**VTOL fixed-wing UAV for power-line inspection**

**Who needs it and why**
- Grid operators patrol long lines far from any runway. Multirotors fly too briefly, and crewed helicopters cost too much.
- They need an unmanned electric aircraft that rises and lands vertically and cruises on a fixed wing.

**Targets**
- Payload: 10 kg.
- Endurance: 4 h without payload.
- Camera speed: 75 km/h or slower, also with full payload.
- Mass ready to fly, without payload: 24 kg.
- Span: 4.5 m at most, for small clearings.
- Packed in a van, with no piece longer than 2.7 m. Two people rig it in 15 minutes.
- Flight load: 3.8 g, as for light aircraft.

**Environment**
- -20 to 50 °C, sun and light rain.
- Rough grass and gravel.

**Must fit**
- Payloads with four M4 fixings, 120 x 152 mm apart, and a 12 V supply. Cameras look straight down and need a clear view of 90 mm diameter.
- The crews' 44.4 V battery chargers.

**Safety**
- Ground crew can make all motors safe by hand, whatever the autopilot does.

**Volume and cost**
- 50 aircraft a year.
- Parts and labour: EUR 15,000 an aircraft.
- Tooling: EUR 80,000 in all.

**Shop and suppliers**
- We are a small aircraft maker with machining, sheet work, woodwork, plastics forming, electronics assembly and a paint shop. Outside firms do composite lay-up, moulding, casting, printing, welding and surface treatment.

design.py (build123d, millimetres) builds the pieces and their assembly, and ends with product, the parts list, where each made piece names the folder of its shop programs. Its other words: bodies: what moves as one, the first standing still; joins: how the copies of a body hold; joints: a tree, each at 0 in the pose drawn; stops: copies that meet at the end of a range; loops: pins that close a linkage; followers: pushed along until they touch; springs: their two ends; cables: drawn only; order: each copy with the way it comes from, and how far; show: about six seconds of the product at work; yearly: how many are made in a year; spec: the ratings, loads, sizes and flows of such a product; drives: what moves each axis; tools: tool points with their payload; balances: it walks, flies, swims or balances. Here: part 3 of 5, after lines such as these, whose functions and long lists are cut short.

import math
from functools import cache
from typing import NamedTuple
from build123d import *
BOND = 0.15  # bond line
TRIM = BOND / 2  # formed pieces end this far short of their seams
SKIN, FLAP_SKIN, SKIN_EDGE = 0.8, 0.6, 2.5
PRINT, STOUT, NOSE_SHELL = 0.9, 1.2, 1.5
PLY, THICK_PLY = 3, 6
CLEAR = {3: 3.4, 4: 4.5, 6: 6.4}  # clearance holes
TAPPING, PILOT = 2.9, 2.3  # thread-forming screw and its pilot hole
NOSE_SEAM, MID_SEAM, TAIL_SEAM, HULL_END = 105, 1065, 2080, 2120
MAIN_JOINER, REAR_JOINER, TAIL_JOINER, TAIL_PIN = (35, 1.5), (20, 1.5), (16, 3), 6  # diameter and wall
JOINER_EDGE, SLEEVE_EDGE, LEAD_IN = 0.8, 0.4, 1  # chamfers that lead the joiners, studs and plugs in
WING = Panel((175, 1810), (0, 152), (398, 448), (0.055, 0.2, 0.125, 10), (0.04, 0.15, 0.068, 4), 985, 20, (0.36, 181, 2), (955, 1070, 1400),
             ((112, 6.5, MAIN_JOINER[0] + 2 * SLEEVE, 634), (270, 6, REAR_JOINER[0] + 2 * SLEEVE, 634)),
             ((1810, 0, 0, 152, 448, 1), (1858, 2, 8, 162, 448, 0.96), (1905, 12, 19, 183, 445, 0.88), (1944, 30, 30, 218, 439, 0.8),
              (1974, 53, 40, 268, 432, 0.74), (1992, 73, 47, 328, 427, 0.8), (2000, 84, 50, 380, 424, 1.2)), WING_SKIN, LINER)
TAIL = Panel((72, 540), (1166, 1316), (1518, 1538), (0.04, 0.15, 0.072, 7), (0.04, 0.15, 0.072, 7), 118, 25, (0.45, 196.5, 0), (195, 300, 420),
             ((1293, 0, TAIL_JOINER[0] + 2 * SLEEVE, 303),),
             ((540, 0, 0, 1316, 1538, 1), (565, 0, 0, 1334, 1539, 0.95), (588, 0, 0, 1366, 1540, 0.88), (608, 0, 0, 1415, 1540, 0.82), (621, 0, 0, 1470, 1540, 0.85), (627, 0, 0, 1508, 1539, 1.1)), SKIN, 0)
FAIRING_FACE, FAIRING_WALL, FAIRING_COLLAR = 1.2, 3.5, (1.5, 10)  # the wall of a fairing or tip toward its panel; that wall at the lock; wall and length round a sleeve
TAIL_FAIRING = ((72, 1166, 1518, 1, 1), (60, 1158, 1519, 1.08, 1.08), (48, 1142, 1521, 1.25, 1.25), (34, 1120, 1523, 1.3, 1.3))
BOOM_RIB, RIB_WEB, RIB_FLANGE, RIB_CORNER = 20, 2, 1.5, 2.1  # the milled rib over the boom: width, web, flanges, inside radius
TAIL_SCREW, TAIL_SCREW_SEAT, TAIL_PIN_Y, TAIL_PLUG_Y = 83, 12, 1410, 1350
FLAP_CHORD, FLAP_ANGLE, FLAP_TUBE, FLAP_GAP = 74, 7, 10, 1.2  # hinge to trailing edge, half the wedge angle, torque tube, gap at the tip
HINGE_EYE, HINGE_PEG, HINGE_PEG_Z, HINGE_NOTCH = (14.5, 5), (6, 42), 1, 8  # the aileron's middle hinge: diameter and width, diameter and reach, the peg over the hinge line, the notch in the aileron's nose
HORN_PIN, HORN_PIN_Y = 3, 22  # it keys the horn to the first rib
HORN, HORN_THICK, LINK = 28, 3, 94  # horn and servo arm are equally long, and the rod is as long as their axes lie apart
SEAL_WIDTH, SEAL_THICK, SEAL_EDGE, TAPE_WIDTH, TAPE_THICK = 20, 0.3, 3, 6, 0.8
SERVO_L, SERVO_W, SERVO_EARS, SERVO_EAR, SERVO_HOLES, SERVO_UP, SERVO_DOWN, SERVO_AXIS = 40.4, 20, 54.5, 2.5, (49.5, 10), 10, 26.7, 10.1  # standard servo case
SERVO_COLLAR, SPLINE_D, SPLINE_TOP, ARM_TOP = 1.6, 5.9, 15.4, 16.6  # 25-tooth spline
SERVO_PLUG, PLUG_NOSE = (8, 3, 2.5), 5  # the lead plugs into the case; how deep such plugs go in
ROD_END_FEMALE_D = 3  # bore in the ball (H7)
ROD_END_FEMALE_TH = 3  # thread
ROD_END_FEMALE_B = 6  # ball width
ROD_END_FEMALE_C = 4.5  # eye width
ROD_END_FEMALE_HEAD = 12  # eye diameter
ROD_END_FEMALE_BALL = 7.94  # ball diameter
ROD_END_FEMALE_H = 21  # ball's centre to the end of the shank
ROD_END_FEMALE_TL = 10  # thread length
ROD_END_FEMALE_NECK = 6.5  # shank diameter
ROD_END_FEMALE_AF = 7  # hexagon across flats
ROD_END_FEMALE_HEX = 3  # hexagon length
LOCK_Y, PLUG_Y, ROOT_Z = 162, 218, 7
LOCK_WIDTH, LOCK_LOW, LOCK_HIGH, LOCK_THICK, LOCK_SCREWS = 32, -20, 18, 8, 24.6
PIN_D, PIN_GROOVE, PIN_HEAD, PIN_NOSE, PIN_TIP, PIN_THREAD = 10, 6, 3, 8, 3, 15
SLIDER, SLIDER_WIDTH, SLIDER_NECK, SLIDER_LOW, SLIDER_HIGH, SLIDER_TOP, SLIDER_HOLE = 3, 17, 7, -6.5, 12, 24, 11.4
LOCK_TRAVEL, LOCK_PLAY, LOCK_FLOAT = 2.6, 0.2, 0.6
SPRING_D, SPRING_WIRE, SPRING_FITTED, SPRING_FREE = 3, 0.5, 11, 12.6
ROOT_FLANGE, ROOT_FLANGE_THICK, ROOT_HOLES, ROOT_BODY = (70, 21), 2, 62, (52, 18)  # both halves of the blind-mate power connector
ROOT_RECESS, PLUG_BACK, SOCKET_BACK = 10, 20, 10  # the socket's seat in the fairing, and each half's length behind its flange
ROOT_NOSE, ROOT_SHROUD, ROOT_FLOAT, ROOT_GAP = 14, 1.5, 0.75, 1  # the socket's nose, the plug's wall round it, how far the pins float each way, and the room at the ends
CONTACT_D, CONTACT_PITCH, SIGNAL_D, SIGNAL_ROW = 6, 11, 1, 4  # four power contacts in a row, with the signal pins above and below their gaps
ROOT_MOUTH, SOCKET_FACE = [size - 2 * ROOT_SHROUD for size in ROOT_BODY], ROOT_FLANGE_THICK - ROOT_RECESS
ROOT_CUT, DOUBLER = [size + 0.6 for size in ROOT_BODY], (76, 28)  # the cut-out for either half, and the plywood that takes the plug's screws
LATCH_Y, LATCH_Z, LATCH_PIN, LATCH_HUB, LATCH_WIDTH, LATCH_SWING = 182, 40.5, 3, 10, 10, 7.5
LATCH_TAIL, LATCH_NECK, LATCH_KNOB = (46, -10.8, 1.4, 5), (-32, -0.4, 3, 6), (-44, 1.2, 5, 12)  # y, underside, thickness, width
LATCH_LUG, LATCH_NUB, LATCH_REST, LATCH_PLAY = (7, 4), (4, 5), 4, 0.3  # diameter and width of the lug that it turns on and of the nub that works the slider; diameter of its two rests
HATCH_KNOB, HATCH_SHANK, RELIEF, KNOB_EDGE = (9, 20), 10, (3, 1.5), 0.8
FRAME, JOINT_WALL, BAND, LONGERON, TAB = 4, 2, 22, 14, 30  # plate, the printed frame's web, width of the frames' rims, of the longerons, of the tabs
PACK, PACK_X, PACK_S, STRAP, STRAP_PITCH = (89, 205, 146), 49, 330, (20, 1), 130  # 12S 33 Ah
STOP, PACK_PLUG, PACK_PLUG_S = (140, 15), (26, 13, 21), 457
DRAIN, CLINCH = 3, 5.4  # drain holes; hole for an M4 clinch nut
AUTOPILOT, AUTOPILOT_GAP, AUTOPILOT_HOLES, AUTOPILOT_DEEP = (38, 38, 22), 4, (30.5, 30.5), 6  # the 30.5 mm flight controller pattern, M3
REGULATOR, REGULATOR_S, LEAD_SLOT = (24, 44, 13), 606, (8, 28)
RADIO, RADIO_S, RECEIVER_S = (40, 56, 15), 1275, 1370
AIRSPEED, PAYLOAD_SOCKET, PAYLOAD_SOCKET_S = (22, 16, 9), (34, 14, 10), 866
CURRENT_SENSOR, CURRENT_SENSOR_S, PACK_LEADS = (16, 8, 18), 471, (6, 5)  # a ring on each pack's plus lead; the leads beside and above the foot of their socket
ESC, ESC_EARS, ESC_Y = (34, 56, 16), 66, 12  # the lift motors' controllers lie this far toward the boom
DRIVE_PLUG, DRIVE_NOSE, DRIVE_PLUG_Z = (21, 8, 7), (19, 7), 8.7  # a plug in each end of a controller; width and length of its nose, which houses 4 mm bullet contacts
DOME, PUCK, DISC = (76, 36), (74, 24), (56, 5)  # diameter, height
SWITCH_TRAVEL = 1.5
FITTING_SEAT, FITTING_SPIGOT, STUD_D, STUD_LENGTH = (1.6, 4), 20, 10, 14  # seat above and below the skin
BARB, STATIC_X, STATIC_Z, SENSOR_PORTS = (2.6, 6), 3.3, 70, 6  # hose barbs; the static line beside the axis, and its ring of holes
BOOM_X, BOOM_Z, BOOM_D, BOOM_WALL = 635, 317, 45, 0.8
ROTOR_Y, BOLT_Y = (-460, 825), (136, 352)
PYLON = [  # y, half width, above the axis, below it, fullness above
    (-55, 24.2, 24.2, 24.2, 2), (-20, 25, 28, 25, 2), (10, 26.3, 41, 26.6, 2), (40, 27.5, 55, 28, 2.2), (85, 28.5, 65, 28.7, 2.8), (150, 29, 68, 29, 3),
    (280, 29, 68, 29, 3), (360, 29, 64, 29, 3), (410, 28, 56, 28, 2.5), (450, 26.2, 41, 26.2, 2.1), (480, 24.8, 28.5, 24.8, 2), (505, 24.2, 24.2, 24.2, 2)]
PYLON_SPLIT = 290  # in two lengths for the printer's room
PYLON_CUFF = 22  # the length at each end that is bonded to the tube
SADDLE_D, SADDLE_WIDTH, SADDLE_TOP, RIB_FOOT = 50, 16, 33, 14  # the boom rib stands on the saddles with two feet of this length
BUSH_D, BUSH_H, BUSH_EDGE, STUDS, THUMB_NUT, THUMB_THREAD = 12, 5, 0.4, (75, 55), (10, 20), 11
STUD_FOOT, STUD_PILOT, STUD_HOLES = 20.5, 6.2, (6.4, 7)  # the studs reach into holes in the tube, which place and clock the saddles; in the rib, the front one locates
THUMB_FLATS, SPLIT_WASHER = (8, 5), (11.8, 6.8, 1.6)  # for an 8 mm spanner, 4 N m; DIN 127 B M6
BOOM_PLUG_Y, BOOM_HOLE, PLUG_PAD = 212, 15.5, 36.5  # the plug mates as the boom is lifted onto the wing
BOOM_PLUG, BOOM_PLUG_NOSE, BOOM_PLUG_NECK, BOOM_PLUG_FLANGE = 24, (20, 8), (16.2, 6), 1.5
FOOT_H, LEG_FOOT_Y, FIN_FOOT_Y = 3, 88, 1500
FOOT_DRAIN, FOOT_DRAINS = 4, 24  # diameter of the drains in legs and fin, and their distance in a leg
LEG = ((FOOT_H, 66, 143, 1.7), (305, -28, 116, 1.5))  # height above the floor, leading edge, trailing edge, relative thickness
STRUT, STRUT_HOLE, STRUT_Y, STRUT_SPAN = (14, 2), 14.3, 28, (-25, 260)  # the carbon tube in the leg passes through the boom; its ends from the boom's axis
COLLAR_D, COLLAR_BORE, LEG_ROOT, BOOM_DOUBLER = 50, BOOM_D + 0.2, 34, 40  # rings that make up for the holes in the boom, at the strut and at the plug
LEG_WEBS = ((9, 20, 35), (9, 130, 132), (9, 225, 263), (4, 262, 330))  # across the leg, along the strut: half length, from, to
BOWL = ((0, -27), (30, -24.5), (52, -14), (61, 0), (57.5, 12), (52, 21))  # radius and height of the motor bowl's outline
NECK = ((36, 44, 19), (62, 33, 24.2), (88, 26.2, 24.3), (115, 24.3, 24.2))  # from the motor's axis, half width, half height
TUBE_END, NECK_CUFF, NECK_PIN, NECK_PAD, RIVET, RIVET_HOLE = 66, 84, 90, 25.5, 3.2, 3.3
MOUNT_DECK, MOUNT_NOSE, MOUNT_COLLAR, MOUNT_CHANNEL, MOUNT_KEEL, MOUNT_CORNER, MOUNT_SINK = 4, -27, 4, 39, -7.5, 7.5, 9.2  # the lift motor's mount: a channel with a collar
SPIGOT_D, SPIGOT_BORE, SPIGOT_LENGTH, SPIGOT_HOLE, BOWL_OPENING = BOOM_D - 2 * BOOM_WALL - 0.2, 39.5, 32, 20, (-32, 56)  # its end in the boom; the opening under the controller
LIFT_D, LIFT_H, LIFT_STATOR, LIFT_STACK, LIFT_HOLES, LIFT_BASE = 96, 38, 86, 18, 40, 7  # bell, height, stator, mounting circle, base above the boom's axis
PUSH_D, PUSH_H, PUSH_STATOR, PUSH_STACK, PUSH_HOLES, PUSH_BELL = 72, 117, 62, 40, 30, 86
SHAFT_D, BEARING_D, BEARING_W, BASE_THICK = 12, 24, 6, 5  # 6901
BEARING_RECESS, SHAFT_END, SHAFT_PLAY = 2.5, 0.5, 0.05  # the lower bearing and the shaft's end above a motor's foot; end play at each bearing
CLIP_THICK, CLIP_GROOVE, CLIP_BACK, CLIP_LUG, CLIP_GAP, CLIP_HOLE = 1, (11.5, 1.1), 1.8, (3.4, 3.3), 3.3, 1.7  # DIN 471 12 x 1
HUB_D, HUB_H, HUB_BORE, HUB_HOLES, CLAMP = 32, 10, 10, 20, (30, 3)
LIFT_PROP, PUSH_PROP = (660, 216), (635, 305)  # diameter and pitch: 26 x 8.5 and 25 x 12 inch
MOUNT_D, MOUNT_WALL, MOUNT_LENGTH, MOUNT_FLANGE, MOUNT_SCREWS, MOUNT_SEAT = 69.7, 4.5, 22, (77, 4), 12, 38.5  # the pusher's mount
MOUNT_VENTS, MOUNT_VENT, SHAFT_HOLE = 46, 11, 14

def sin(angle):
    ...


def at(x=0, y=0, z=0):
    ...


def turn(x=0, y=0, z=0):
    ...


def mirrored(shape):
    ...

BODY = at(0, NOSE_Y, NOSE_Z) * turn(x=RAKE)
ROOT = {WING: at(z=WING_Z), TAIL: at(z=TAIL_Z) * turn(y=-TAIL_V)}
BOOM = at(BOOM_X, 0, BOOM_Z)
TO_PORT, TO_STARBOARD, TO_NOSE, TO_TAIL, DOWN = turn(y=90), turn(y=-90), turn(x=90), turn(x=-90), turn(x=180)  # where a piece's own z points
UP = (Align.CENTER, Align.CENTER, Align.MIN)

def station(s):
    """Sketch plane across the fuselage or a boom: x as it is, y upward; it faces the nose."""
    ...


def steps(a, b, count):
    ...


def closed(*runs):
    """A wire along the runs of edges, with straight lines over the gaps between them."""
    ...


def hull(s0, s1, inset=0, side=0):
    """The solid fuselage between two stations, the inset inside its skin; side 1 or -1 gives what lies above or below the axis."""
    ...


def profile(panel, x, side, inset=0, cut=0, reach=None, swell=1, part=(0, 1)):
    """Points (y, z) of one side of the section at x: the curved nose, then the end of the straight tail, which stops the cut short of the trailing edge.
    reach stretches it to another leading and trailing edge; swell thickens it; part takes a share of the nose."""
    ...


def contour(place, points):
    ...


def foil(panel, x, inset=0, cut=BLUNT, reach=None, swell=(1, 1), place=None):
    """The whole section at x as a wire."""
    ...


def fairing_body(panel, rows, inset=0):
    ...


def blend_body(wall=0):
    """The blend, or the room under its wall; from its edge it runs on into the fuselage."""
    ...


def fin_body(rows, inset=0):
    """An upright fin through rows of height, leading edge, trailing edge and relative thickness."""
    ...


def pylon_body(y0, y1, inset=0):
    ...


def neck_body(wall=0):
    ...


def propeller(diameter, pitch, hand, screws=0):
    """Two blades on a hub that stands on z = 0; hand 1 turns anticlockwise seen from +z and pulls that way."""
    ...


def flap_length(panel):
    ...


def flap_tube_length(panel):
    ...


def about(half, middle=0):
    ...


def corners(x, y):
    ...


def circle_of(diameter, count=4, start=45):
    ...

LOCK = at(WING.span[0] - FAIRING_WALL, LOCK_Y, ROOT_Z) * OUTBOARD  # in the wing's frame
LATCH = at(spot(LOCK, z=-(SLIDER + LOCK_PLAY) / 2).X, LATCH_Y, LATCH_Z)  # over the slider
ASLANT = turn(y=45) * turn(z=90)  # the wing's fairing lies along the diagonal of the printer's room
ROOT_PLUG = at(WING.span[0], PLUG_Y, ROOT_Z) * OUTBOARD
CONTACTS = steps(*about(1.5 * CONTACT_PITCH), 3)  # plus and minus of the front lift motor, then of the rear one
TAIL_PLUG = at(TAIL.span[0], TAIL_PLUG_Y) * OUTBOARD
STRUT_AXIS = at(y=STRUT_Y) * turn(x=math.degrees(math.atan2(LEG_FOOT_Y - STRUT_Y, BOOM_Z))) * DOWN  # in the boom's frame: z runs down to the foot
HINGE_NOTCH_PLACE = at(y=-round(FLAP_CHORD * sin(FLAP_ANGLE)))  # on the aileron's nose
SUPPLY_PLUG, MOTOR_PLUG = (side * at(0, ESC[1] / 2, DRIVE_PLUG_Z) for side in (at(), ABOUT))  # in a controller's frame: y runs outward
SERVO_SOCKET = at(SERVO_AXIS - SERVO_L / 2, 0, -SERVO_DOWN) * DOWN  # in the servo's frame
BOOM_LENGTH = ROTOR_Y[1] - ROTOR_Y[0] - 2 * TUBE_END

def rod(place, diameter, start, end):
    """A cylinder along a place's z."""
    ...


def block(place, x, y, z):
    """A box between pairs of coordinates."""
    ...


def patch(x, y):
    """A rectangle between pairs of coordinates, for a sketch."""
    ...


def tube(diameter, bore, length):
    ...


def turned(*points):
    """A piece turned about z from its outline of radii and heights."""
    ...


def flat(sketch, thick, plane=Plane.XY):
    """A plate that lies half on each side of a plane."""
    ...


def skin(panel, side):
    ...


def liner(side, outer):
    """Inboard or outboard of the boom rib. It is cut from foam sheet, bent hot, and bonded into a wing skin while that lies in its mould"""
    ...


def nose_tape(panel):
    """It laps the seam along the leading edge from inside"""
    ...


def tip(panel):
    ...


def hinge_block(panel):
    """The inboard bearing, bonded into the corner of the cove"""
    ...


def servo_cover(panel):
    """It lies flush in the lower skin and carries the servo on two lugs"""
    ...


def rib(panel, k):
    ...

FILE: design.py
# ================================================================ control surfaces
def flap_section(inset, cut=0):
    """Half the section: round about the hinge, then straight to the trailing edge. x runs aft."""
    r = FLAP_CHORD * sin(FLAP_ANGLE) - inset
    end = r / sin(FLAP_ANGLE)
    with BuildSketch() as half:
        with BuildLine():
            nose = CenterArc((0, 0), r, 90 - FLAP_ANGLE, 90 + FLAP_ANGLE)
            Polyline(nose @ 1, (end, 0), nose @ 0)
        make_face()
        if cut:
            add(patch((FLAP_CHORD - cut, 100), about(20)), mode=Mode.SUBTRACT)
    return half.sketch


def flap_skin(panel):
    with BuildSketch() as wall:
        add(flap_section(0))
        add(flap_section(FLAP_SKIN), mode=Mode.SUBTRACT)
        split(bisect_by=Plane.XZ.offset(-TRIM), keep=Keep.BOTTOM)
    return flat(wall.sketch, flap_length(panel) - 2 * TRIM, Plane.YZ)


def make_aileron_skin():
    with BuildPart() as part:
        add(flap_skin(WING))
        add(rod(HINGE_NOTCH_PLACE, HINGE_NOTCH, -1, 20), mode=Mode.SUBTRACT)
    return part.part


def make_ruddervator_skin():
    return flap_skin(TAIL)


def make_flap_rib():
    with BuildSketch() as outline:
        add(flap_section(FLAP_SKIN + BOND, 22))
        mirror(about=Plane.XZ)
        Circle(FLAP_TUBE / 2 + 0.1, mode=Mode.SUBTRACT)
        with Locations((HORN_PIN_Y, 0)):
            Circle(HORN_PIN / 2 + 0.05, mode=Mode.SUBTRACT)
    return flat(outline.sketch, PLY, Plane.YZ)


def make_horn():
    with BuildSketch() as outline:
        add(flap_section(0, 24))
        mirror(about=Plane.XZ)
        with BuildLine():
            Polyline((-5, 0), (-3.5, -HORN), (3.5, -HORN), (20, 0), close=True)
        make_face()
        with Locations((0, -HORN)):
            Circle(3.5)
            Circle(3 / 2, mode=Mode.SUBTRACT)  # M3
        Circle(FLAP_TUBE / 2 + 0.1, mode=Mode.SUBTRACT)
        with Locations((HORN_PIN_Y, 0)):
            Circle(HORN_PIN / 2 + 0.05, mode=Mode.SUBTRACT)
    return flat(outline.sketch, HORN_THICK, Plane.YZ)


def gap_seal(panel):
    with BuildPart() as part:
        Box(flap_length(panel), SEAL_WIDTH, SEAL_THICK, align=UP)
    return part.part


def seal_tape(panel):
    with BuildPart() as part:
        Box(flap_length(panel), TAPE_WIDTH, TAPE_THICK, align=UP)
    return part.part


def make_aileron_tape():
    return seal_tape(WING)


def make_ruddervator_tape():
    return seal_tape(TAIL)


def make_aileron_gap_film():
    return gap_seal(WING)


def make_ruddervator_gap_film():
    return gap_seal(TAIL)


def make_aileron_tube():
    return tube(FLAP_TUBE, FLAP_TUBE - 2, flap_tube_length(WING))


def make_ruddervator_tube():
    return tube(FLAP_TUBE, FLAP_TUBE - 2, flap_tube_length(TAIL))


# ================================================================ root fairings and wing locks
@cache
def make_port_wing_fairing():
    """One blend from the wing's root into the fuselage. It is open toward the deck; the lock goes in from there before it is bonded on."""
    x, (collar_wall, collar), (lug, lug_width), (nub, nub_width) = WING.span[0], FAIRING_COLLAR, LATCH_LUG, LATCH_NUB
    recess = [size / 2 + 1.5 for size in ROOT_FLANGE]
    with BuildPart() as room:
        add(blend_body(PRINT))
        add(block(at(), (x - FAIRING_FACE, x + 1), (-100, 600), about(80)), mode=Mode.SUBTRACT)
        add(block(LOCK, (WING.tubes[0][0] - LOCK_Y, PLUG_Y - LOCK_Y), about(60), (0, FAIRING_WALL)), mode=Mode.SUBTRACT)
        add(block(ROOT_PLUG, *[about(half + FAIRING_FACE) for half in recess], (-ROOT_RECESS - collar_wall, 0)), mode=Mode.SUBTRACT)
        add([rod(ROOT_PLUG * at(u), 7, -ROOT_RECESS - 9, 0) for u in about(ROOT_HOLES / 2)], mode=Mode.SUBTRACT)
        add([rod(at(0, y, z) * TO_PORT, diameter + 2 * collar_wall, x - collar, x) for y, z, diameter, _ in WING.tubes], mode=Mode.SUBTRACT)
    with BuildPart() as fairing:
        add(blend_body())
        add([rod(LATCH * TO_PORT, lug, *about(lug_width / 2)), block(LATCH, about(lug_width / 2), about(lug / 2), (-LATCH_HUB, 0))])
        add([rod(LATCH * turn(x=swing) * at(0, y, z), LATCH_REST, -3, 0) for swing, y, z in ((0, LATCH_TAIL[0] - LATCH_REST, LATCH_TAIL[1]), (LATCH_SWING, *LATCH_KNOB[:2]))])
        add(room.part, mode=Mode.SUBTRACT)
        add(ROOT[WING].inverse() * BODY * hull(440, 1130, -BOND), mode=Mode.SUBTRACT)
        add([rod(at(0, y, z) * TO_PORT, diameter + 2 * BOND, x - collar - 1, x + 1) for y, z, diameter, _ in WING.tubes], mode=Mode.SUBTRACT)
        add(rod(LATCH * TO_PORT, LATCH_PIN + LATCH_PLAY, *about(lug_width)), mode=Mode.SUBTRACT)
        add(block(LATCH * at(y=LOCK_Y - LATCH_Y), about(nub_width / 2 + 0.5), (-nub / 2 - 0.5, nub / 2 + 2), (ROOT_Z + LOCK_HIGH - LATCH_Z, 0)), mode=Mode.SUBTRACT)
        add(rod(at(LATCH.position.X, WING.tubes[0][0] - 35) * DOWN, DRAIN, 0, 30), mode=Mode.SUBTRACT)
        add(rod(LOCK, PIN_D + 0.6, -1, FAIRING_WALL + 1), mode=Mode.SUBTRACT)
        with Locations(*[LOCK * at(u, 0, FAIRING_WALL) for u in about(LOCK_SCREWS / 2)]):
            CounterSinkHole(CLEAR[3] / 2, 3.55, FAIRING_WALL + 1, 90)
        add(block(ROOT_PLUG, *map(about, recess), (-ROOT_RECESS, 1)), mode=Mode.SUBTRACT)
        add(block(ROOT_PLUG, *[about(size / 2) for size in ROOT_CUT], (-ROOT_RECESS - 10, 0)), mode=Mode.SUBTRACT)
        add([rod(ROOT_PLUG * at(u), PILOT, -ROOT_RECESS - 10, 0) for u in about(ROOT_HOLES / 2)], mode=Mode.SUBTRACT)
    with BuildPart() as part:
        add(ASLANT * fairing.part)
    return part.part


def make_starboard_wing_fairing():
    return mirrored(make_port_wing_fairing())


@cache
def tail_fairing():
    x, tubes = TAIL.span[0], ((TAIL.tubes[0][0], TAIL_JOINER[0]), (TAIL_PIN_Y, TAIL_PIN))
    with BuildPart() as room:
        add(fairing_body(TAIL, TAIL_FAIRING, PRINT))
        add(block(at(), (x - FAIRING_FACE, x + 1), (1000, 1600), about(80)), mode=Mode.SUBTRACT)
        add([rod(at(y=y) * TO_PORT, diameter + 4, 30, x) for y, diameter in tubes], mode=Mode.SUBTRACT)
        add(block(TAIL_PLUG, about(9), about(5), (-9, 0)), mode=Mode.SUBTRACT)
    with BuildPart() as part:
        add(fairing_body(TAIL, TAIL_FAIRING))
        add(room.part, mode=Mode.SUBTRACT)
        add(ROOT[TAIL].inverse() * BODY * hull(1650, HULL_END, -BOND), mode=Mode.SUBTRACT)
        add([rod(at(y=y) * TO_PORT, diameter + 0.3, 30, x + 1) for y, diameter in tubes], mode=Mode.SUBTRACT)
        add(block(TAIL_PLUG, about(7.15), about(3.15), (-10, 1)), mode=Mode.SUBTRACT)
    return part.part


def lock_channel():
    """The slider's way, with a stop at each end, and the spring's slot."""
    with BuildSketch() as channel:
        add(patch(about(SLIDER_WIDTH / 2 + LOCK_PLAY), (SLIDER_LOW - LOCK_TRAVEL, SLIDER_HIGH)))
        fillet(channel.vertices(), 1.6)
        add(patch(about(SLIDER_NECK / 2 + LOCK_PLAY), (0, LOCK_HIGH + 6)))
        with Locations((0, SLIDER_LOW - SPRING_FITTED / 2)):
            RectangleRounded(SPRING_D + 2, SPRING_FITTED, 1.3)
    return channel.sketch


def lock_outline():
    with BuildSketch() as outline:
        with Locations((0, (LOCK_LOW + LOCK_HIGH) / 2)):
            RectangleRounded(LOCK_WIDTH, LOCK_HIGH - LOCK_LOW, 3)
    return outline.sketch


def make_lock_housing():
    with BuildPart() as part:
        extrude(lock_outline(), amount=-LOCK_THICK)
        extrude(lock_channel(), amount=-SLIDER - LOCK_PLAY, mode=Mode.SUBTRACT)
        Hole(PIN_D / 2 + 0.1)
        with GridLocations(LOCK_SCREWS, 0, 2, 1):
            Hole(3 / 2)  # M3
    return part.part


def make_lock_slider():
    with BuildSketch() as outline:
        add(patch(about(SLIDER_WIDTH / 2), (SLIDER_LOW, SLIDER_HIGH)))
        fillet(outline.vertices(), 2)
        add(patch(about(SLIDER_NECK / 2), (0, SLIDER_TOP)))
        with Locations((0, (SLIDER_HOLE - PIN_GROOVE) / 2 - 0.1)):
            Circle(SLIDER_HOLE / 2, mode=Mode.SUBTRACT)
    return flat(outline.sketch, SLIDER)


def make_lock_spring():
    return tube(SPRING_D, SPRING_D - 2 * SPRING_WIRE, SPRING_FITTED)


def make_latch_lever():
    """A thumb on its knob presses the slider down and frees the wing; its tail then stands up, and lies on the fairing again once the wing is locked."""
    (tail, tail_z, tail_thick, tail_width), (neck, neck_z, neck_thick, neck_width), (knob, knob_z, knob_thick, knob_d) = LATCH_TAIL, LATCH_NECK, LATCH_KNOB
    (lug, lug_width), (nub, nub_width), r = LATCH_LUG, LATCH_NUB, LATCH_HUB / 2
    tip_ = at(0, LOCK_Y - LATCH_Y, ROOT_Z + SLIDER_TOP + nub / 2 - LATCH_Z)
    with BuildPart() as part:
        with BuildSketch(Plane.YZ) as side:
            with BuildLine():
                Polyline((knob, knob_z), (knob + knob_d / 2, knob_z), (neck, neck_z), (-r, -r), (r, -r - 2), (tail - 2 * LATCH_REST, tail_z), (tail, tail_z), (tail, tail_z + tail_thick),
                         (0, r + 0.8), (neck, neck_z + neck_thick), (knob, knob_z + neck_thick), close=True)
            make_face()
            fillet([side.vertices().sort_by(Axis.Y)[-1], *side.vertices().filter_by(lambda v: v.X == neck)], 2 * LATCH_HUB)
        extrude(amount=LATCH_WIDTH / 2, both=True)
        with BuildSketch() as plan:
            with BuildLine():
                half = [(neck_width / 2, knob), (neck_width / 2, neck), (LATCH_WIDTH / 2, -LATCH_HUB), (LATCH_WIDTH / 2, LATCH_HUB), (tail_width / 2, tail)]
                Polyline(*half, *[(-x, y) for x, y in half[::-1]], close=True)
            make_face()
            fillet(plan.vertices().group_by(Axis.Y)[-1], 2)
        extrude(amount=2 * LATCH_HUB, both=True, mode=Mode.INTERSECT)
        fillet([edge for face in part.faces() if face.normal_at().Z > 0.5 for edge in face.edges() if abs(edge.center().X) > 0.1 or edge.center().Y > tail - 1], 1.2)
        with Locations((0, knob, knob_z)):
            Cylinder(knob_d / 2, knob_thick, align=UP)
        fillet(part.edges().filter_by(GeomType.CIRCLE).group_by(Axis.Z)[-1], 1.5)
        add([rod(tip_ * TO_PORT, nub, *about(nub_width / 2)), block(tip_, about(nub_width / 2), about(nub / 2), (0, -tip_.position.Z))])
        room = about(lug_width / 2 + LATCH_PLAY)
        add([rod(TO_PORT, lug + 1, *room), block(at(), room, (-lug / 2 - 1.5, lug / 2 + 0.5), (-LATCH_HUB, 0))], mode=Mode.SUBTRACT)
        add(rod(TO_PORT, LATCH_PIN + 0.1, *about(LATCH_WIDTH)), mode=Mode.SUBTRACT)
    return part.part


GROOVE_Z = (0.3 - FAIRING_WALL, -FAIRING_WALL - SLIDER - LOCK_FLOAT)  # from the root rib's face
LOCK_PIN_OUTLINE = [(0, GROOVE_Z[1] - PIN_HEAD - PIN_NOSE), (PIN_TIP / 2, GROOVE_Z[1] - PIN_HEAD - PIN_NOSE), (PIN_D / 2, GROOVE_Z[1] - PIN_HEAD), (PIN_D / 2, GROOVE_Z[1]), (PIN_GROOVE / 2, GROOVE_Z[1]),
                    (PIN_GROOVE / 2, GROOVE_Z[0]), (PIN_D / 2, GROOVE_Z[0]), (PIN_D / 2, 0), (3, 0), (3, PIN_THREAD - 0.7), (2.3, PIN_THREAD), (0, PIN_THREAD)]  # M6


def make_lock_pin():
    return turned(*LOCK_PIN_OUTLINE)


# ================================================================ booms
def boom_holes():
    """A place on the tube's axis with z through the hole, and its diameter."""
    rivets = [at(y=y) * DOWN for y in (ROTOR_Y[0] + NECK_PIN, ROTOR_Y[1] - NECK_PIN)]
    return [(at(y=BOOM_PLUG_Y), BOOM_HOLE), *[(at(y=y), STUD_PILOT) for y in BOLT_Y], *[(place, RIVET_HOLE) for place in rivets]]


def make_boom_tube():
    with BuildPart() as part:
        with BuildSketch(station(ROTOR_Y[1] - TUBE_END)):
            Circle(BOOM_D / 2)
            Circle(BOOM_D / 2 - BOOM_WALL, mode=Mode.SUBTRACT)
        extrude(amount=BOOM_LENGTH)
        add([rod(place, diameter, 0, BOOM_D) for place, diameter in boom_holes()], mode=Mode.SUBTRACT)
        add(rod(STRUT_AXIS, STRUT_HOLE, *about(BOOM_D)), mode=Mode.SUBTRACT)
    return part.part


def saddle_outline():
    with BuildSketch() as outline:
        Circle(SADDLE_D / 2)
        add(patch(about(BOOM_RIB / 2), (0, SADDLE_TOP)))
        fillet(outline.vertices().filter_by(lambda v: 0 < v.Y < SADDLE_TOP - 1 and abs(v.X) < BOOM_RIB), 5.5)
    return outline.sketch


def make_boom_saddle():
    """Bonded round the tube, it takes a stud"""
    with BuildPart() as part:
        extrude(saddle_outline(), amount=-SADDLE_WIDTH)
        Hole(BOOM_D / 2 + 0.1)
        add(rod(at(z=-SADDLE_WIDTH / 2) * TO_TAIL, 6, 0, SADDLE_TOP), mode=Mode.SUBTRACT)  # M6
    return part.part


def make_hard_point():
    """The seat of a boom's nut on the rib."""
    r = BUSH_D / 2
    return turned((CLEAR[6] / 2, 0), (r - BUSH_EDGE, 0), (r, BUSH_EDGE), (r, BUSH_H - BUSH_EDGE), (r - BUSH_EDGE, BUSH_H), (CLEAR[6] / 2, BUSH_H))


def make_thumb_nut():
    r, high = THUMB_NUT[0] / 2, THUMB_NUT[1]
    with BuildPart() as part:
        add(turned((3, 0), (r, 0), (r, high - KNOB_EDGE), (r - KNOB_EDGE, high), (0, high), (0, THUMB_THREAD + 3.5), (2.5, THUMB_THREAD + 2), (2.5, THUMB_THREAD), (3, THUMB_THREAD)))  # M6
        with Locations((0, 0, high - THUMB_FLATS[1])), GridLocations(THUMB_FLATS[0] + r, 0, 2, 1):
            Box(r, 2 * r, high, align=UP, mode=Mode.SUBTRACT)
    return part.part


def wing_room():
    """What the wing takes from a pylon, in the boom's frame."""
    sections = []
    for x in about(40, BOOM_X):
        points = profile(WING, x, -1, -0.4, 0.1)
        top = [Vector(x, y, 60) for y in (points[-1][0], points[0][0])]
        sections.append(closed(contour(at(x), points), ([Edge.make_line(*top)], *top)))
    return BOOM.inverse() * ROOT[WING] * Solid.make_loft(sections, ruled=True)


@cache
def pylon(rear):
    y0, y1 = (PYLON_SPLIT, PYLON[-1][0]) if rear else (PYLON[0][0], PYLON_SPLIT)
    with BuildPart() as part:
        add(pylon_body(y0, y1))
        add(pylon_body(y0 - 4, y1 - PYLON_CUFF, PRINT) if rear else pylon_body(y0 + PYLON_CUFF, y1 + 4, PRINT), mode=Mode.SUBTRACT)
        add(rod(TO_TAIL, BOOM_D + 2 * BOND, y0 - 1, y1 + 1), mode=Mode.SUBTRACT)
        if not rear:
            add([rod(STRUT_AXIS, STRUT_HOLE, 0, 40), rod(at(0, 60), 6, -40, -20)], mode=Mode.SUBTRACT)  # water runs out through the leg
        add(wing_room(), mode=Mode.SUBTRACT)
    return part.part


def make_leg():
    """A fairing on the carbon strut, which stands in a socket over the foot."""
    with BuildPart() as room:
        add(at(z=-BOOM_Z) * fin_body(LEG, PRINT) & block(at(), about(30), (-100, 200), (15 - BOOM_Z, -15)))
        add([block(STRUT_AXIS, about(30), about(half), span) for half, *span in LEG_WEBS], mode=Mode.SUBTRACT)
    with BuildPart() as part:
        add(at(z=-BOOM_Z) * fin_body(LEG))
        add(room.part, mode=Mode.SUBTRACT)
        add(pylon_body(PYLON[0][0], PYLON_SPLIT, -BOND), mode=Mode.SUBTRACT)
        add(rod(STRUT_AXIS, STRUT_HOLE, 0, STRUT_SPAN[1]), mode=Mode.SUBTRACT)
        add([rod(at(0, y), FOOT_DRAIN, -BOOM_Z, 20 - BOOM_Z) for y in about(FOOT_DRAINS / 2, LEG_FOOT_Y)], mode=Mode.SUBTRACT)  # powder and water run out
    return part.part


def make_foot():
    """A rubber sole with the outline of the leg's end, also under the fin; its notches keep the drains open"""
    _, lead, trail, swell = LEG[0]
    with BuildPart() as part:
        with BuildSketch():
            add(Face(foil(TAIL, TAIL.span[0], reach=(lead, trail), swell=(swell, swell), place=at(y=-LEG_FOOT_Y) * TO_STARBOARD)))
            with Locations((2 * FOOT_DRAIN, 0)), GridLocations(0, FOOT_DRAINS, 1, 2):
                SlotCenterToCenter(4 * FOOT_DRAIN, FOOT_DRAIN, mode=Mode.SUBTRACT)
        extrude(amount=FOOT_H, dir=(0, 0, -1))
    return part.part


def make_leg_strut():
    return tube(STRUT[0], STRUT[0] - 2 * STRUT[1], STRUT_SPAN[1] - STRUT_SPAN[0])


def collar(length, hole):
    with BuildPart() as part:
        add(rod(TO_TAIL, COLLAR_D, *about(length / 2)))
        add([rod(TO_TAIL, COLLAR_BORE, *about(length)), hole], mode=Mode.SUBTRACT)
    return part.part


def make_leg_root():
    """Bonded round the boom, it holds the strut in two places and takes the landing load"""
    return collar(LEG_ROOT, rod(at(y=-STRUT_Y) * STRUT_AXIS, STRUT_HOLE, *about(COLLAR_D)))


def make_boom_doubler():
    """Bonded round the boom, it carries the bending load past the loom's hole, and holds the receptacle in it"""
    return collar(BOOM_DOUBLER, rod(at(), BOOM_HOLE, 0, COLLAR_D))


def bowl_body(wall=0):
    points = [(max(r - wall * k, 0), z + wall * m) for (r, z), k, m in zip(BOWL, (0, 0.2, 0.7, 1, 0.9, 1.6), (1, 1, 0.7, 0, -0.4, -1))]
    with BuildPart() as part:
        with BuildSketch(Plane.XZ):
            with BuildLine():
                Spline(*points, tangents=((1, 0), (-0.55, 0.83)))
                Polyline(points[-1], (0, points[-1][1]), points[0])
            make_face()
        revolve(axis=Axis.Z)
    return part.part


def make_motor_bowl():
    """A fairing round the mount; it carries no load."""
    wall = PRINT + 0.15
    with BuildPart() as part:
        add(bowl_body())
        add(neck_body())
        add(rod(at(y=NECK_PIN), 8, -NECK_PAD, -20))
        add([bowl_body(wall), rod(at(), LIFT_D + 3, LIFT_BASE - MOUNT_DECK, 40)], mode=Mode.SUBTRACT)
        add(neck_body(wall) & block(at(), about(60), (NECK[0][0] + 2, NECK_CUFF), about(40)), mode=Mode.SUBTRACT)
        add(rod(TO_TAIL, BOOM_D + 2 * BOND, 30, NECK[-1][0] + 1) - block(at(), about(30), (0, TUBE_END - MOUNT_COLLAR - 1), (LIFT_BASE + 0.5, 30)), mode=Mode.SUBTRACT)
        add(rod(at(y=NECK_PIN), RIVET_HOLE + 0.2, -30, -20), mode=Mode.SUBTRACT)
        with BuildSketch(), Locations((0, sum(BOWL_OPENING) / 2)):  # air for the controller, the drain, and the way to the screws and plugs
            RectangleRounded(MOUNT_CHANNEL + 2, BOWL_OPENING[1] - BOWL_OPENING[0], 8)
        extrude(amount=-30, mode=Mode.SUBTRACT)
    return part.part


def mount_channel():
    """The room between the mount's side walls, open at its nose."""
    with BuildSketch() as channel:
        add(patch(about(MOUNT_CHANNEL / 2), (MOUNT_NOSE - MOUNT_CHANNEL / 2, TUBE_END - MOUNT_COLLAR)))
        fillet(channel.vertices(), MOUNT_CORNER)
    return channel.sketch


def make_motor_mount():
    """Bonded and riveted into the boom, it carries the motor on its deck and cools the controller under it"""
    collar, end, seat = TUBE_END - MOUNT_COLLAR, TUBE_END + SPIGOT_LENGTH, LIFT_BASE - MOUNT_DECK
    with BuildPart() as part:
        add(TO_TAIL * turned((0, MOUNT_NOSE), (BOOM_D / 2, MOUNT_NOSE), (BOOM_D / 2, TUBE_END), (SPIGOT_D / 2, TUBE_END), (SPIGOT_D / 2, end - LEAD_IN), (SPIGOT_D / 2 - LEAD_IN, end),
                             (SPIGOT_BORE / 2, end), (SPIGOT_BORE / 2, TUBE_END), (SPIGOT_HOLE / 2, TUBE_END), (SPIGOT_HOLE / 2, collar - 1), (0, collar - 1)))
        add([block(at(), about(BOOM_D), (MOUNT_NOSE, collar), z) for z in ((LIFT_BASE, BOOM_D), (-BOOM_D, MOUNT_KEEL))], mode=Mode.SUBTRACT)
        with BuildSketch(Plane.XY.offset(seat)):
            add(mount_channel())
        extrude(amount=-BOOM_D, mode=Mode.SUBTRACT)
        add([rod(at(), SHAFT_HOLE, seat, LIFT_BASE), rod(at(y=NECK_PIN), RIVET_HOLE, -BOOM_D, 0)], mode=Mode.SUBTRACT)
        add([rod(at(0, y), 3, seat, LIFT_BASE) for y in about(ESC_EARS / 2, ESC_Y)], mode=Mode.SUBTRACT)  # M3
        with Locations(*[at(x, y, seat) * DOWN for x, y in circle_of(LIFT_HOLES)]):
            CounterSinkHole(CLEAR[4] / 2, MOUNT_SINK / 2, MOUNT_DECK, 90)
    return part.part


def make_propeller_clamp():
    with BuildPart() as part:
        with BuildSketch():
            Circle(CLAMP[0] / 2)
            with Locations(*circle_of(HUB_HOLES)):
                Circle(CLEAR[3] / 2, mode=Mode.SUBTRACT)
        extrude(amount=CLAMP[1])
    return part.part


MOUNT_OUTLINE = [(SHAFT_HOLE / 2, 0), (MOUNT_FLANGE[0] / 2 - 0.5, 0), (MOUNT_FLANGE[0] / 2, -0.5), (MOUNT_FLANGE[0] / 2, -MOUNT_FLANGE[1]), (MOUNT_D / 2, -MOUNT_FLANGE[1]),
                 (MOUNT_D / 2, 1 - MOUNT_FLANGE[1] - MOUNT_LENGTH), (MOUNT_D / 2 - 1, -MOUNT_FLANGE[1] - MOUNT_LENGTH), (MOUNT_D / 2 - MOUNT_WALL, -MOUNT_FLANGE[1] - MOUNT_LENGTH),
                 (MOUNT_D / 2 - MOUNT_WALL, -MOUNT_FLANGE[1]), (SHAFT_HOLE / 2, -MOUNT_FLANGE[1])]


def make_pusher_mount():
    """A cup whose floor is the firewall; z = 0 is the motor's foot."""
    with BuildPart() as part:
        add(turned(*MOUNT_OUTLINE))
        with Locations(*circle_of(PUSH_HOLES)):
            Hole(CLEAR[4] / 2, MOUNT_FLANGE[1])
        with Locations(*circle_of(MOUNT_VENTS, start=0)):
            Hole(MOUNT_VENT / 2, MOUNT_FLANGE[1])
        add([rod(at(z=-MOUNT_FLANGE[1] - MOUNT_SCREWS) * turn(z=angle) * TO_PORT, 4, 25, 40) for angle in steps(0, 270, 3)], mode=Mode.SUBTRACT)  # M4
    return part.part


# ================================================================ handed and numbered pieces
def make_port_wing_upper_skin():
    return skin(WING, 1)


def make_starboard_wing_upper_skin():
    return mirrored(skin(WING, 1))


def make_port_wing_lower_skin():
    return skin(WING, -1)


def make_starboard_wing_lower_skin():
    return mirrored(skin(WING, -1))


def make_port_wing_upper_root_liner():
    return liner(1, False)


def make_starboard_wing_upper_root_liner():
    return mirrored(liner(1, False))

def make_port_wing_upper_liner():
    return liner(1, True)


def make_starboard_wing_upper_liner():
    return mirrored(liner(1, True))


def make_port_wing_lower_root_liner():
    return liner(-1, False)


def make_starboard_wing_lower_root_liner():
    return mirrored(liner(-1, False))


def make_port_wing_lower_liner():
    return liner(-1, True)


def make_starboard_wing_lower_liner():
    return mirrored(liner(-1, True))


def make_port_wing_nose_tape():
    return nose_tape(WING)


def make_starboard_wing_nose_tape():
    return mirrored(nose_tape(WING))


def make_tail_nose_tape():
    return nose_tape(TAIL)


def make_port_wing_servo_cover():
    return servo_cover(WING)


def make_starboard_wing_servo_cover():
    return mirrored(servo_cover(WING))


def make_port_tail_upper_skin():
    return skin(TAIL, 1)


def make_starboard_tail_upper_skin():
    return mirrored(skin(TAIL, 1))


def make_port_tail_lower_skin():
    return skin(TAIL, -1)


def make_starboard_tail_lower_skin():
    return mirrored(skin(TAIL, -1))


def make_port_tail_servo_cover():
    return servo_cover(TAIL)


def make_starboard_tail_servo_cover():
    return mirrored(servo_cover(TAIL))


def make_port_wing_hinge_block():
    return hinge_block(WING)


def make_starboard_wing_hinge_block():
    return mirrored(hinge_block(WING))


def make_port_wing_tip():
    return tip(WING)


def make_starboard_wing_tip():
    return mirrored(tip(WING))


def make_port_tail_fairing():
    return tail_fairing()


def make_starboard_tail_fairing():
    return mirrored(tail_fairing())


def make_port_front_pylon():
    return pylon(False)


def make_starboard_front_pylon():
    return mirrored(pylon(False))


def make_port_rear_pylon():
    return pylon(True)


def make_starboard_rear_pylon():
    return mirrored(pylon(True))


def make_tail_tip():
    return tip(TAIL)


def make_tail_hinge_block():
    return hinge_block(TAIL)


def make_wing_rib_a():
    return rib(WING, 0)


def make_wing_rib_b():
    return rib(WING, 1)


def make_wing_rib_c():
    return rib(WING, 2)


def make_tail_rib_a():
    return rib(TAIL, 0)


def make_tail_rib_b():
    return rib(TAIL, 1)


def make_tail_rib_c():
    return rib(TAIL, 2)


# ================================================================ bought drives
def motor_base(diameter, holes, tube_top, vents):
    """The foot with four M4 holes, and the tube that takes the bearings and carries the stator."""
    with BuildPart() as part:
        with BuildSketch():
            Circle(diameter / 2)
            with PolarLocations(vents / 2, 4):
                Circle(MOUNT_VENT / 2, mode=Mode.SUBTRACT)
        extrude(amount=BASE_THICK)
        Cylinder(BEARING_D / 2 + 0.8, tube_top, align=UP)
        Cylinder(BEARING_D / 2 - 2, tube_top, align=UP, mode=Mode.SUBTRACT)
        add([rod(at(), BEARING_D, *z) for z in ((0, BEARING_RECESS + BEARING_W), (tube_top - BEARING_W, tube_top))], mode=Mode.SUBTRACT)
        add([rod(at(x, y), 4, 0, BASE_THICK) for x, y in circle_of(holes)], mode=Mode.SUBTRACT)
    return part.part


def motor_stator(diameter, stack, low, teeth):
    """Wound teeth on a spoked hub"""
    with BuildPart() as part:
        with BuildSketch(Plane.XY.offset(low)):
            Circle(diameter / 2)
            with PolarLocations(diameter / 2 - 5, teeth):
                Rectangle(12, 1.6, mode=Mode.SUBTRACT)
            if diameter > 70:
                with PolarLocations(diameter / 4, 6):
                    Circle(7, mode=Mode.SUBTRACT)
            Circle(BEARING_D / 2 + 0.8, mode=Mode.SUBTRACT)
        extrude(amount=stack)
    return part.part


def magnet_ring(diameter, stator, low, high, poles):
    with BuildPart() as part:
        with BuildSketch(Plane.XY.offset(low)):
            Circle(diameter / 2)
            Circle(stator / 2 + 0.4, mode=Mode.SUBTRACT)
            with PolarLocations(stator / 2 + 1, poles):
                Rectangle(3.6, 1.8, mode=Mode.SUBTRACT)  # between the magnets
        extrude(amount=high - low)
    return part.part


LIFT_TUBE, LIFT_RING, PUSH_TUBE, PUSH_RING = 28, (7, 31), 70, (7, 74)
TAP_DEEP = 8
CLIP_TOP = BEARING_RECESS - SHAFT_PLAY


def motor_shaft(tube_top):
    """The outline from the shaft's end, past the circlip's groove, to the shoulder over the upper bearing."""
    r, floor, low = SHAFT_D / 2, CLIP_GROOVE[0] / 2, CLIP_TOP - CLIP_GROOVE[1]
    return (0, SHAFT_END), (r, SHAFT_END), (r, low), (floor, low), (floor, CLIP_TOP), (r, CLIP_TOP), (r, tube_top + SHAFT_PLAY), (8, tube_top + SHAFT_PLAY)


def make_motor_circlip():
    """Under the lower bearing's inner ring, it holds the rotor in against the propeller's pull"""
    r, (wide, high) = CLIP_GROOVE[0] / 2, CLIP_LUG
    with BuildPart() as part:
        with BuildSketch(Plane.XY.offset(CLIP_TOP - CLIP_THICK)):
            with Locations((0, 0.2 * CLIP_BACK)):  # it thins toward its lugs
                Circle(r + 0.8 * CLIP_BACK)
            add(patch(about(CLIP_GAP / 2 + wide), (-r - high, -0.6 * r)))
            Circle(r + high, mode=Mode.INTERSECT)
            Circle(r, mode=Mode.SUBTRACT)
            add(patch(about(CLIP_GAP / 2), (-SHAFT_D, 0)), mode=Mode.SUBTRACT)
            x = (CLIP_GAP + wide) / 2
            with Locations((0, -math.sqrt((r + high - CLIP_HOLE) ** 2 - x ** 2))), GridLocations(2 * x, 0, 2, 1):
                Circle(CLIP_HOLE / 2, mode=Mode.SUBTRACT)
        extrude(amount=CLIP_THICK)
    return part.part


def make_lift_motor_base():
    return motor_base(62, LIFT_HOLES, LIFT_TUBE, MOUNT_VENTS)


def make_lift_motor_stator():
    return motor_stator(LIFT_STATOR, LIFT_STACK, LIFT_TUBE - LIFT_STACK - 1, 24)


def make_lift_motor_bearing():
    return tube(BEARING_D, SHAFT_D + 0.06, BEARING_W)


def make_lift_motor_ring():
    return magnet_ring(LIFT_D, LIFT_STATOR, *LIFT_RING, 28)


def make_lift_motor_rotor():
    """The silver top with its shaft, pilot and four M3 holes."""
    r, top = LIFT_D / 2, LIFT_RING[1]
    with BuildPart() as part:
        add(turned(*motor_shaft(LIFT_TUBE), (8, top - 2), (16, top - 2), (18, top + 3), (r - 5, top), (r, top), (r - 3, top + 2.5), (18, LIFT_H - 1), (17, LIFT_H),
                   (HUB_BORE / 2, LIFT_H), (HUB_BORE / 2, LIFT_H + HUB_H - 2), (HUB_BORE / 2 - 0.6, LIFT_H + HUB_H - 1), (0, LIFT_H + HUB_H - 1)))
        add([rod(at(x, y), 3, LIFT_H - TAP_DEEP, LIFT_H) for x, y in circle_of(HUB_HOLES)], mode=Mode.SUBTRACT)
    return part.part


def make_pusher_motor_base():
    return motor_base(PUSH_D - 4, PUSH_HOLES, PUSH_TUBE, MOUNT_VENTS)


def make_pusher_motor_stator():
    return motor_stator(PUSH_STATOR, PUSH_STACK, 20, 12)


def make_pusher_motor_bearing():
    return make_lift_motor_bearing()


def make_pusher_motor_rotor():
    """The bell with its magnets, shaft and M10 propeller adapter."""
    r, top, end = PUSH_D / 2, PUSH_RING[1], PUSH_H + HUB_H + 16
    with BuildPart() as part:
        add(turned(*motor_shaft(PUSH_TUBE), (8, top + 5), (r - 10, top + 5), (r - 4, top), (r, top), (r - 8, PUSH_BELL - 3), (15, PUSH_BELL), (9, PUSH_BELL + 6), (9, PUSH_H - 8),
                   (HUB_D / 2, PUSH_H - 4), (HUB_D / 2, PUSH_H), (HUB_BORE / 2, PUSH_H), (HUB_BORE / 2, end - 1), (HUB_BORE / 2 - 1, end), (0, end)))
        add([rod(at(x, y), 9, top, PUSH_BELL) for x, y in circle_of(42, 6)], mode=Mode.SUBTRACT)
        add(magnet_ring(PUSH_D, PUSH_STATOR, *PUSH_RING, 14))
    return part.part


def make_lift_propeller_cw():
    return propeller(*LIFT_PROP, -1, 4)


def make_lift_propeller_ccw():
    return propeller(*LIFT_PROP, 1, 4)


def make_pusher_propeller():
    return propeller(*PUSH_PROP, 1)


def make_speed_controller():
    """A potted controller on a base with two ears, under a finned lid, with a socket in each end"""
    with BuildPart() as part:
        with BuildSketch():
            RectangleRounded(*ESC[:2], 3)
            SlotCenterToCenter(ESC_EARS, 10, rotation=90)
            with GridLocations(0, ESC_EARS, 1, 2):
                Circle(CLEAR[3] / 2, mode=Mode.SUBTRACT)
        extrude(amount=2)
        with BuildSketch():
            RectangleRounded(*ESC[:2], 3)
        extrude(amount=ESC[2])
        with Locations((0, 0, ESC[2])), GridLocations(4, 0, 7, 1):
            Box(2, ESC[1], 6, mode=Mode.SUBTRACT)
        add([block(place, about(DRIVE_NOSE[0] / 2 + 0.05), (-DRIVE_NOSE[1] - 0.2, 0), about(DRIVE_PLUG[2] / 2 + 0.05)) for place in (SUPPLY_PLUG, MOTOR_PLUG)], mode=Mode.SUBTRACT)
    return part.part


def make_controller_plug():
    wide, long, high = DRIVE_PLUG
    with BuildPart() as part:
        add(block(at(), about(wide / 2), (0, long), about(high / 2)))
        add(block(at(), about(DRIVE_NOSE[0] / 2), (-DRIVE_NOSE[1], 0), about(high / 2)))
    return part.part


def make_motor_plug():
    return make_controller_plug()


def make_servo_case():
    """The ears' underside lies on z = 0, and the output's axis is z"""
    middle = SERVO_AXIS - SERVO_L / 2
    with BuildPart() as part:
        with BuildSketch(Plane.XY.offset(-SERVO_DOWN)), Locations((middle, 0)):
            RectangleRounded(SERVO_L, SERVO_W, 1)
        extrude(amount=SERVO_DOWN + SERVO_UP)
        with BuildSketch(), Locations((middle, 0)):
            RectangleRounded(SERVO_EARS, SERVO_W, 1.6)
            with GridLocations(*SERVO_HOLES, 2, 2):
                Circle(1.6, mode=Mode.SUBTRACT)  # through the eyelets
        extrude(amount=SERVO_EAR)
        add(rod(at(), 13, SERVO_UP, SERVO_UP + SERVO_COLLAR))
        add(rod(at(), SPLINE_D + 0.1, SERVO_UP - 6, SPLINE_TOP), mode=Mode.SUBTRACT)
        add(block(SERVO_SOCKET, about(SERVO_PLUG[0] / 2 - 0.45), about(SERVO_PLUG[1] / 2 - 0.45), (-PLUG_NOSE - 0.2, 0)), mode=Mode.SUBTRACT)
    return part.part


def make_servo_plug():
    wide, thick, long = SERVO_PLUG
    with BuildPart() as part:
        add(block(at(), about(wide / 2), about(thick / 2), (0, long)))
        add(block(at(), about(wide / 2 - 0.5), about(thick / 2 - 0.5), (-PLUG_NOSE, 0)))
    return part.part


def make_servo_output():
    """The splined shaft with its arm, which points along -y, and the arm's screw"""
    with BuildPart() as part:
        add(rod(at(), SPLINE_D, SERVO_UP - 5.9, SPLINE_TOP))
        add(rod(at(), 9, SERVO_UP + SERVO_COLLAR + 0.4, ARM_TOP))
        add(rod(at(), 5.4, ARM_TOP, ARM_TOP + 1.5))
        with BuildSketch(Plane.XY.offset(ARM_TOP - HORN_THICK)):
            SlotCenterPoint((0, -HORN / 2), (0, -HORN), 7)
            with Locations((0, -HORN)):
                Circle(3 / 2, mode=Mode.SUBTRACT)  # M3
        extrude(amount=HORN_THICK)
    return part.part


def make_rod_end_female_body():
    with BuildPart() as body:
        with Locations(Location((0, 0, 0), (90, 0, 0))):
            Cylinder(ROD_END_FEMALE_HEAD / 2, ROD_END_FEMALE_C)
        fillet(body.edges().filter_by(GeomType.CIRCLE), ROD_END_FEMALE_C * 0.15)
        with Locations((0, 0, -ROD_END_FEMALE_H)):
            Cylinder(ROD_END_FEMALE_NECK / 2, ROD_END_FEMALE_H - ROD_END_FEMALE_BALL / 4 - ROD_END_FEMALE_HEAD / 4, align=(Align.CENTER, Align.CENTER, Align.MIN))
        with BuildSketch(Plane.XY.offset(-ROD_END_FEMALE_H)):
            RegularPolygon(ROD_END_FEMALE_AF / 2, 6, major_radius=False)
        extrude(amount=ROD_END_FEMALE_HEX)
        with Locations((0, 0, -ROD_END_FEMALE_H)):
            Cylinder(ROD_END_FEMALE_TH / 2, ROD_END_FEMALE_TL, align=(Align.CENTER, Align.CENTER, Align.MIN), mode=Mode.SUBTRACT)  # tapped
        with Locations(Location((0, ROD_END_FEMALE_C / 2, 0), (90, 0, 0)), Location((0, -ROD_END_FEMALE_C / 2, 0), (90, 0, 0))):
            Cylinder(ROD_END_FEMALE_BALL * 0.35 + ROD_END_FEMALE_HEAD * 0.15, ROD_END_FEMALE_C * 0.1, mode=Mode.SUBTRACT)  # the race lies a little below the eye's faces
        Sphere(ROD_END_FEMALE_BALL / 2 + 0.03, mode=Mode.SUBTRACT)
    return body.part


def make_rod_end_female_ball():
    with BuildPart() as ball:
        Sphere(ROD_END_FEMALE_BALL / 2)
        Box(ROD_END_FEMALE_BALL, ROD_END_FEMALE_B, ROD_END_FEMALE_BALL, mode=Mode.INTERSECT)
        with Locations(Location((0, 0, 0), (90, 0, 0))):
            Cylinder(ROD_END_FEMALE_D / 2, ROD_END_FEMALE_B, mode=Mode.SUBTRACT)
    return ball.part


# ================================================================ bought electrics
def brick(size, radius=2):
    with BuildPart() as part:
        Box(*size, align=UP)
        fillet(part.edges().filter_by(Axis.Z), radius)
    return part.part


def make_battery_pack():
    with BuildPart() as part:
        Box(*PACK, align=UP)
        fillet(part.edges().filter_by(Axis.Y), 4)
    return part.part


def make_battery_socket():
    """Its mouth looks up"""
    wide, thick, high = PACK_PLUG
    with BuildPart() as part:
        add(brick(PACK_PLUG))
        add(block(at(), about(wide / 2 - 1.45), about(thick / 2 - 1.45), (high - 12.2, high)), mode=Mode.SUBTRACT)
    return part.part


def make_battery_plug():
    wide, thick, _ = PACK_PLUG
    with BuildPart() as part:
        add(brick(PACK_PLUG))
        add(block(at(), about(wide / 2 - 1.5), about(thick / 2 - 1.5), (-12, 0)))
    return part.part


def make_battery_strap():
    """A closed loop round the pack and the floor, with its buckle on top"""
    wide, thick = STRAP
    with BuildPart() as part:
        with BuildSketch(station(wide / 2)), Locations((0, (PACK[2] - FRAME) / 2)):
            RectangleRounded(PACK[0] + 2 * thick, PACK[2] + FRAME + 2 * thick, 1.5)
            Rectangle(PACK[0], PACK[2] + FRAME, mode=Mode.SUBTRACT)
        extrude(amount=wide)
        with Locations((0, 0, PACK[2] + thick)):
            Box(24, wide, 4, align=UP)
    return part.part


def make_autopilot():
    with BuildPart() as part:
        add(block(at(), about(13), about(3), (0, AUTOPILOT_GAP)))  # its pin header
        with BuildSketch(Plane.XY.offset(AUTOPILOT_GAP)) as outline:
            Rectangle(*AUTOPILOT[:2])
            chamfer(outline.vertices(), 3)
        extrude(amount=AUTOPILOT[2])
        with GridLocations(*AUTOPILOT_HOLES, 2, 2):
            Cylinder(2.5, AUTOPILOT_GAP, align=UP)
            Cylinder(3 / 2, AUTOPILOT_DEEP, align=UP, mode=Mode.SUBTRACT)  # M3
    return part.part


def make_autopilot_regulator():
    return brick(REGULATOR)


def make_servo_regulator():
    return brick(REGULATOR)


def make_payload_regulator():
    return brick(REGULATOR)


def make_data_radio():
    return brick(RADIO)


def make_satellite_receiver():
    return brick(RADIO)


def make_airspeed_sensor():
    with BuildPart() as part:
        add(brick(AIRSPEED))
        add([rod(at(x, -AIRSPEED[1] / 2, AIRSPEED[2] / 2) * TO_NOSE, BARB[0], 0, BARB[1]) for x in (0, SENSOR_PORTS)])
    return part.part


def make_current_sensor():
    with BuildPart() as part:
        add(brick(CURRENT_SENSOR, 1))
        add(rod(at(z=PACK_LEADS[1]) * TO_TAIL, 7, *about(CURRENT_SENSOR[1])), mode=Mode.SUBTRACT)
    return part.part


def make_payload_socket():
    return brick(PAYLOAD_SOCKET, 1)


def d_shape(size):
    with BuildSketch() as outline:
        Trapezoid(*size, 80)
        fillet(outline.vertices(), 2)
    return outline.sketch


def root_housing(flange, body):
    """Either half of the root connector, from the z of its flange's inboard face and of its body's two ends."""
    with BuildPart() as part:
        with BuildSketch(Plane.XY.offset(flange)):
            RectangleRounded(*ROOT_FLANGE, 2)
            with GridLocations(ROOT_HOLES, 0, 2, 1):
                Circle(CLEAR[3] / 2, mode=Mode.SUBTRACT)
        extrude(amount=ROOT_FLANGE_THICK)
        with BuildSketch(Plane.XY.offset(body[0])):
            RectangleRounded(*ROOT_BODY, 2)
        extrude(amount=body[1] - body[0])
    return part.part


def root_contacts():
    """x, y and diameter of the four power contacts and the five signal pins."""
    signals = [(0, SIGNAL_ROW), *corners(2 * CONTACT_PITCH, 2 * SIGNAL_ROW)]
    return [*[(x, 0, CONTACT_D) for x in CONTACTS], *[(x, y, SIGNAL_D) for x, y in signals]]


def make_root_plug():
    """Its pins stand inside a keyed shroud, where nothing bends them while the wing is carried"""
    mouth, long = SOCKET_FACE + ROOT_GAP, ROOT_NOSE - ROOT_GAP
    with BuildPart() as part:
        add(root_housing(-ROOT_FLANGE_THICK, (mouth, PLUG_BACK)))
        with BuildSketch(Plane.XY.offset(mouth)):
            add(d_shape(ROOT_MOUTH))
        extrude(amount=ROOT_NOSE, mode=Mode.SUBTRACT)
        for x, y, diameter in root_contacts():
            with Locations((x, y, mouth + ROOT_GAP)):
                add(turned((0, 0), (diameter / 3, 0), (diameter / 2, diameter / 4), (diameter / 2, long), (0, long)))
    return part.part


def make_root_socket():
    """The live half: a cone leads each pin into a bore, whose sprung band grips it; the bands are left out"""
    with BuildPart() as part:
        add(root_housing(-ROOT_RECESS, (-ROOT_RECESS - SOCKET_BACK, -ROOT_RECESS)))
        with BuildSketch(Plane.XY.offset(SOCKET_FACE)):
            add(d_shape(ROOT_MOUTH))
            offset(amount=-ROOT_FLOAT)
        extrude(amount=ROOT_NOSE)
        chamfer(part.edges().group_by(Axis.Z)[-1], LEAD_IN)
        for x, y, diameter in root_contacts():
            with Locations((x, y, SOCKET_FACE + ROOT_NOSE)):
                CounterSinkHole(diameter / 2 + 0.05, diameter / 2 + ROOT_FLOAT, ROOT_NOSE - ROOT_GAP, 90)
    return part.part


def make_tail_plug():
    with BuildPart() as part:
        add(block(at(), about(7), about(3), (0, 10)))
        add(block(at(), about(5.5), about(2), (-5, 0)))
    return part.part


def make_tail_receptacle():
    with BuildPart() as part:
        add(block(at(), about(7), about(3), (-9, 0)))
        add(block(at(), about(5.6), about(2.1), (-5.2, 0)), mode=Mode.SUBTRACT)
    return part.part


def make_boom_plug():
    """Its neck is bonded into the boom rib; its mouth looks down, and has a cone that finds the receptacle."""
    (mouth, deep), (neck, long), low = BOOM_PLUG_NOSE, BOOM_PLUG_NECK, COLLAR_D / 2 + BOOM_PLUG_FLANGE + 0.5 - PLUG_PAD
    r, floor = mouth / 2 + 0.3, low + deep
    return turned((0, long), (neck / 2, long), (neck / 2, 0), (BOOM_PLUG / 2, 0), (BOOM_PLUG / 2, low), (r + LEAD_IN, low), (r, low + LEAD_IN), (r, floor), (0, floor))


def make_boom_receptacle():
    """Its tail lines the hole in the boom."""
    (nose, high), tail, long = BOOM_PLUG_NOSE, BOOM_HOLE / 2 - BOND, BOOM_PLUG_NECK[1]
    top = BOOM_PLUG_FLANGE + high
    return turned((0, -long), (tail, -long), (tail, 0), (BOOM_PLUG / 2, 0), (BOOM_PLUG / 2, BOOM_PLUG_FLANGE), (nose / 2, BOOM_PLUG_FLANGE), (nose / 2, top - LEAD_IN), (nose / 2 - LEAD_IN, top), (0, top))


def aerial(size, crown, foot=0):
    """A round housing on an M10 stud."""
    with BuildPart() as part:
        Cylinder(size[0] / 2, size[1], align=UP)
        fillet(part.edges().group_by(Axis.Z)[-1], crown)
        if foot:
            chamfer(part.edges().group_by(Axis.Z)[0], foot)
        add(rod(at(), STUD_D, -STUD_LENGTH, 0))
    return part.part


def make_dome_antenna():
    return aerial(DOME, 22, 5)


def make_puck_antenna():
    return aerial(PUCK, 9, 4)


def make_disc_antenna():
    return aerial(DISC, 3.5)


def make_safety_switch():
    floor = 2 - SWITCH_TRAVEL
    return turned((0, -STUD_LENGTH), (STUD_D / 2, -STUD_LENGTH), (STUD_D / 2, 0), (8, 0), (8, 3), (7, 4), (3.6, 4), (3.6, 3), (4.1, 3), (4.1, floor), (0, floor))


def make_safety_button():
    return turned((0, 2), (4, 2), (4, 3), (3.5, 3), (3.5, 5.5), (3, 6), (0, 6))
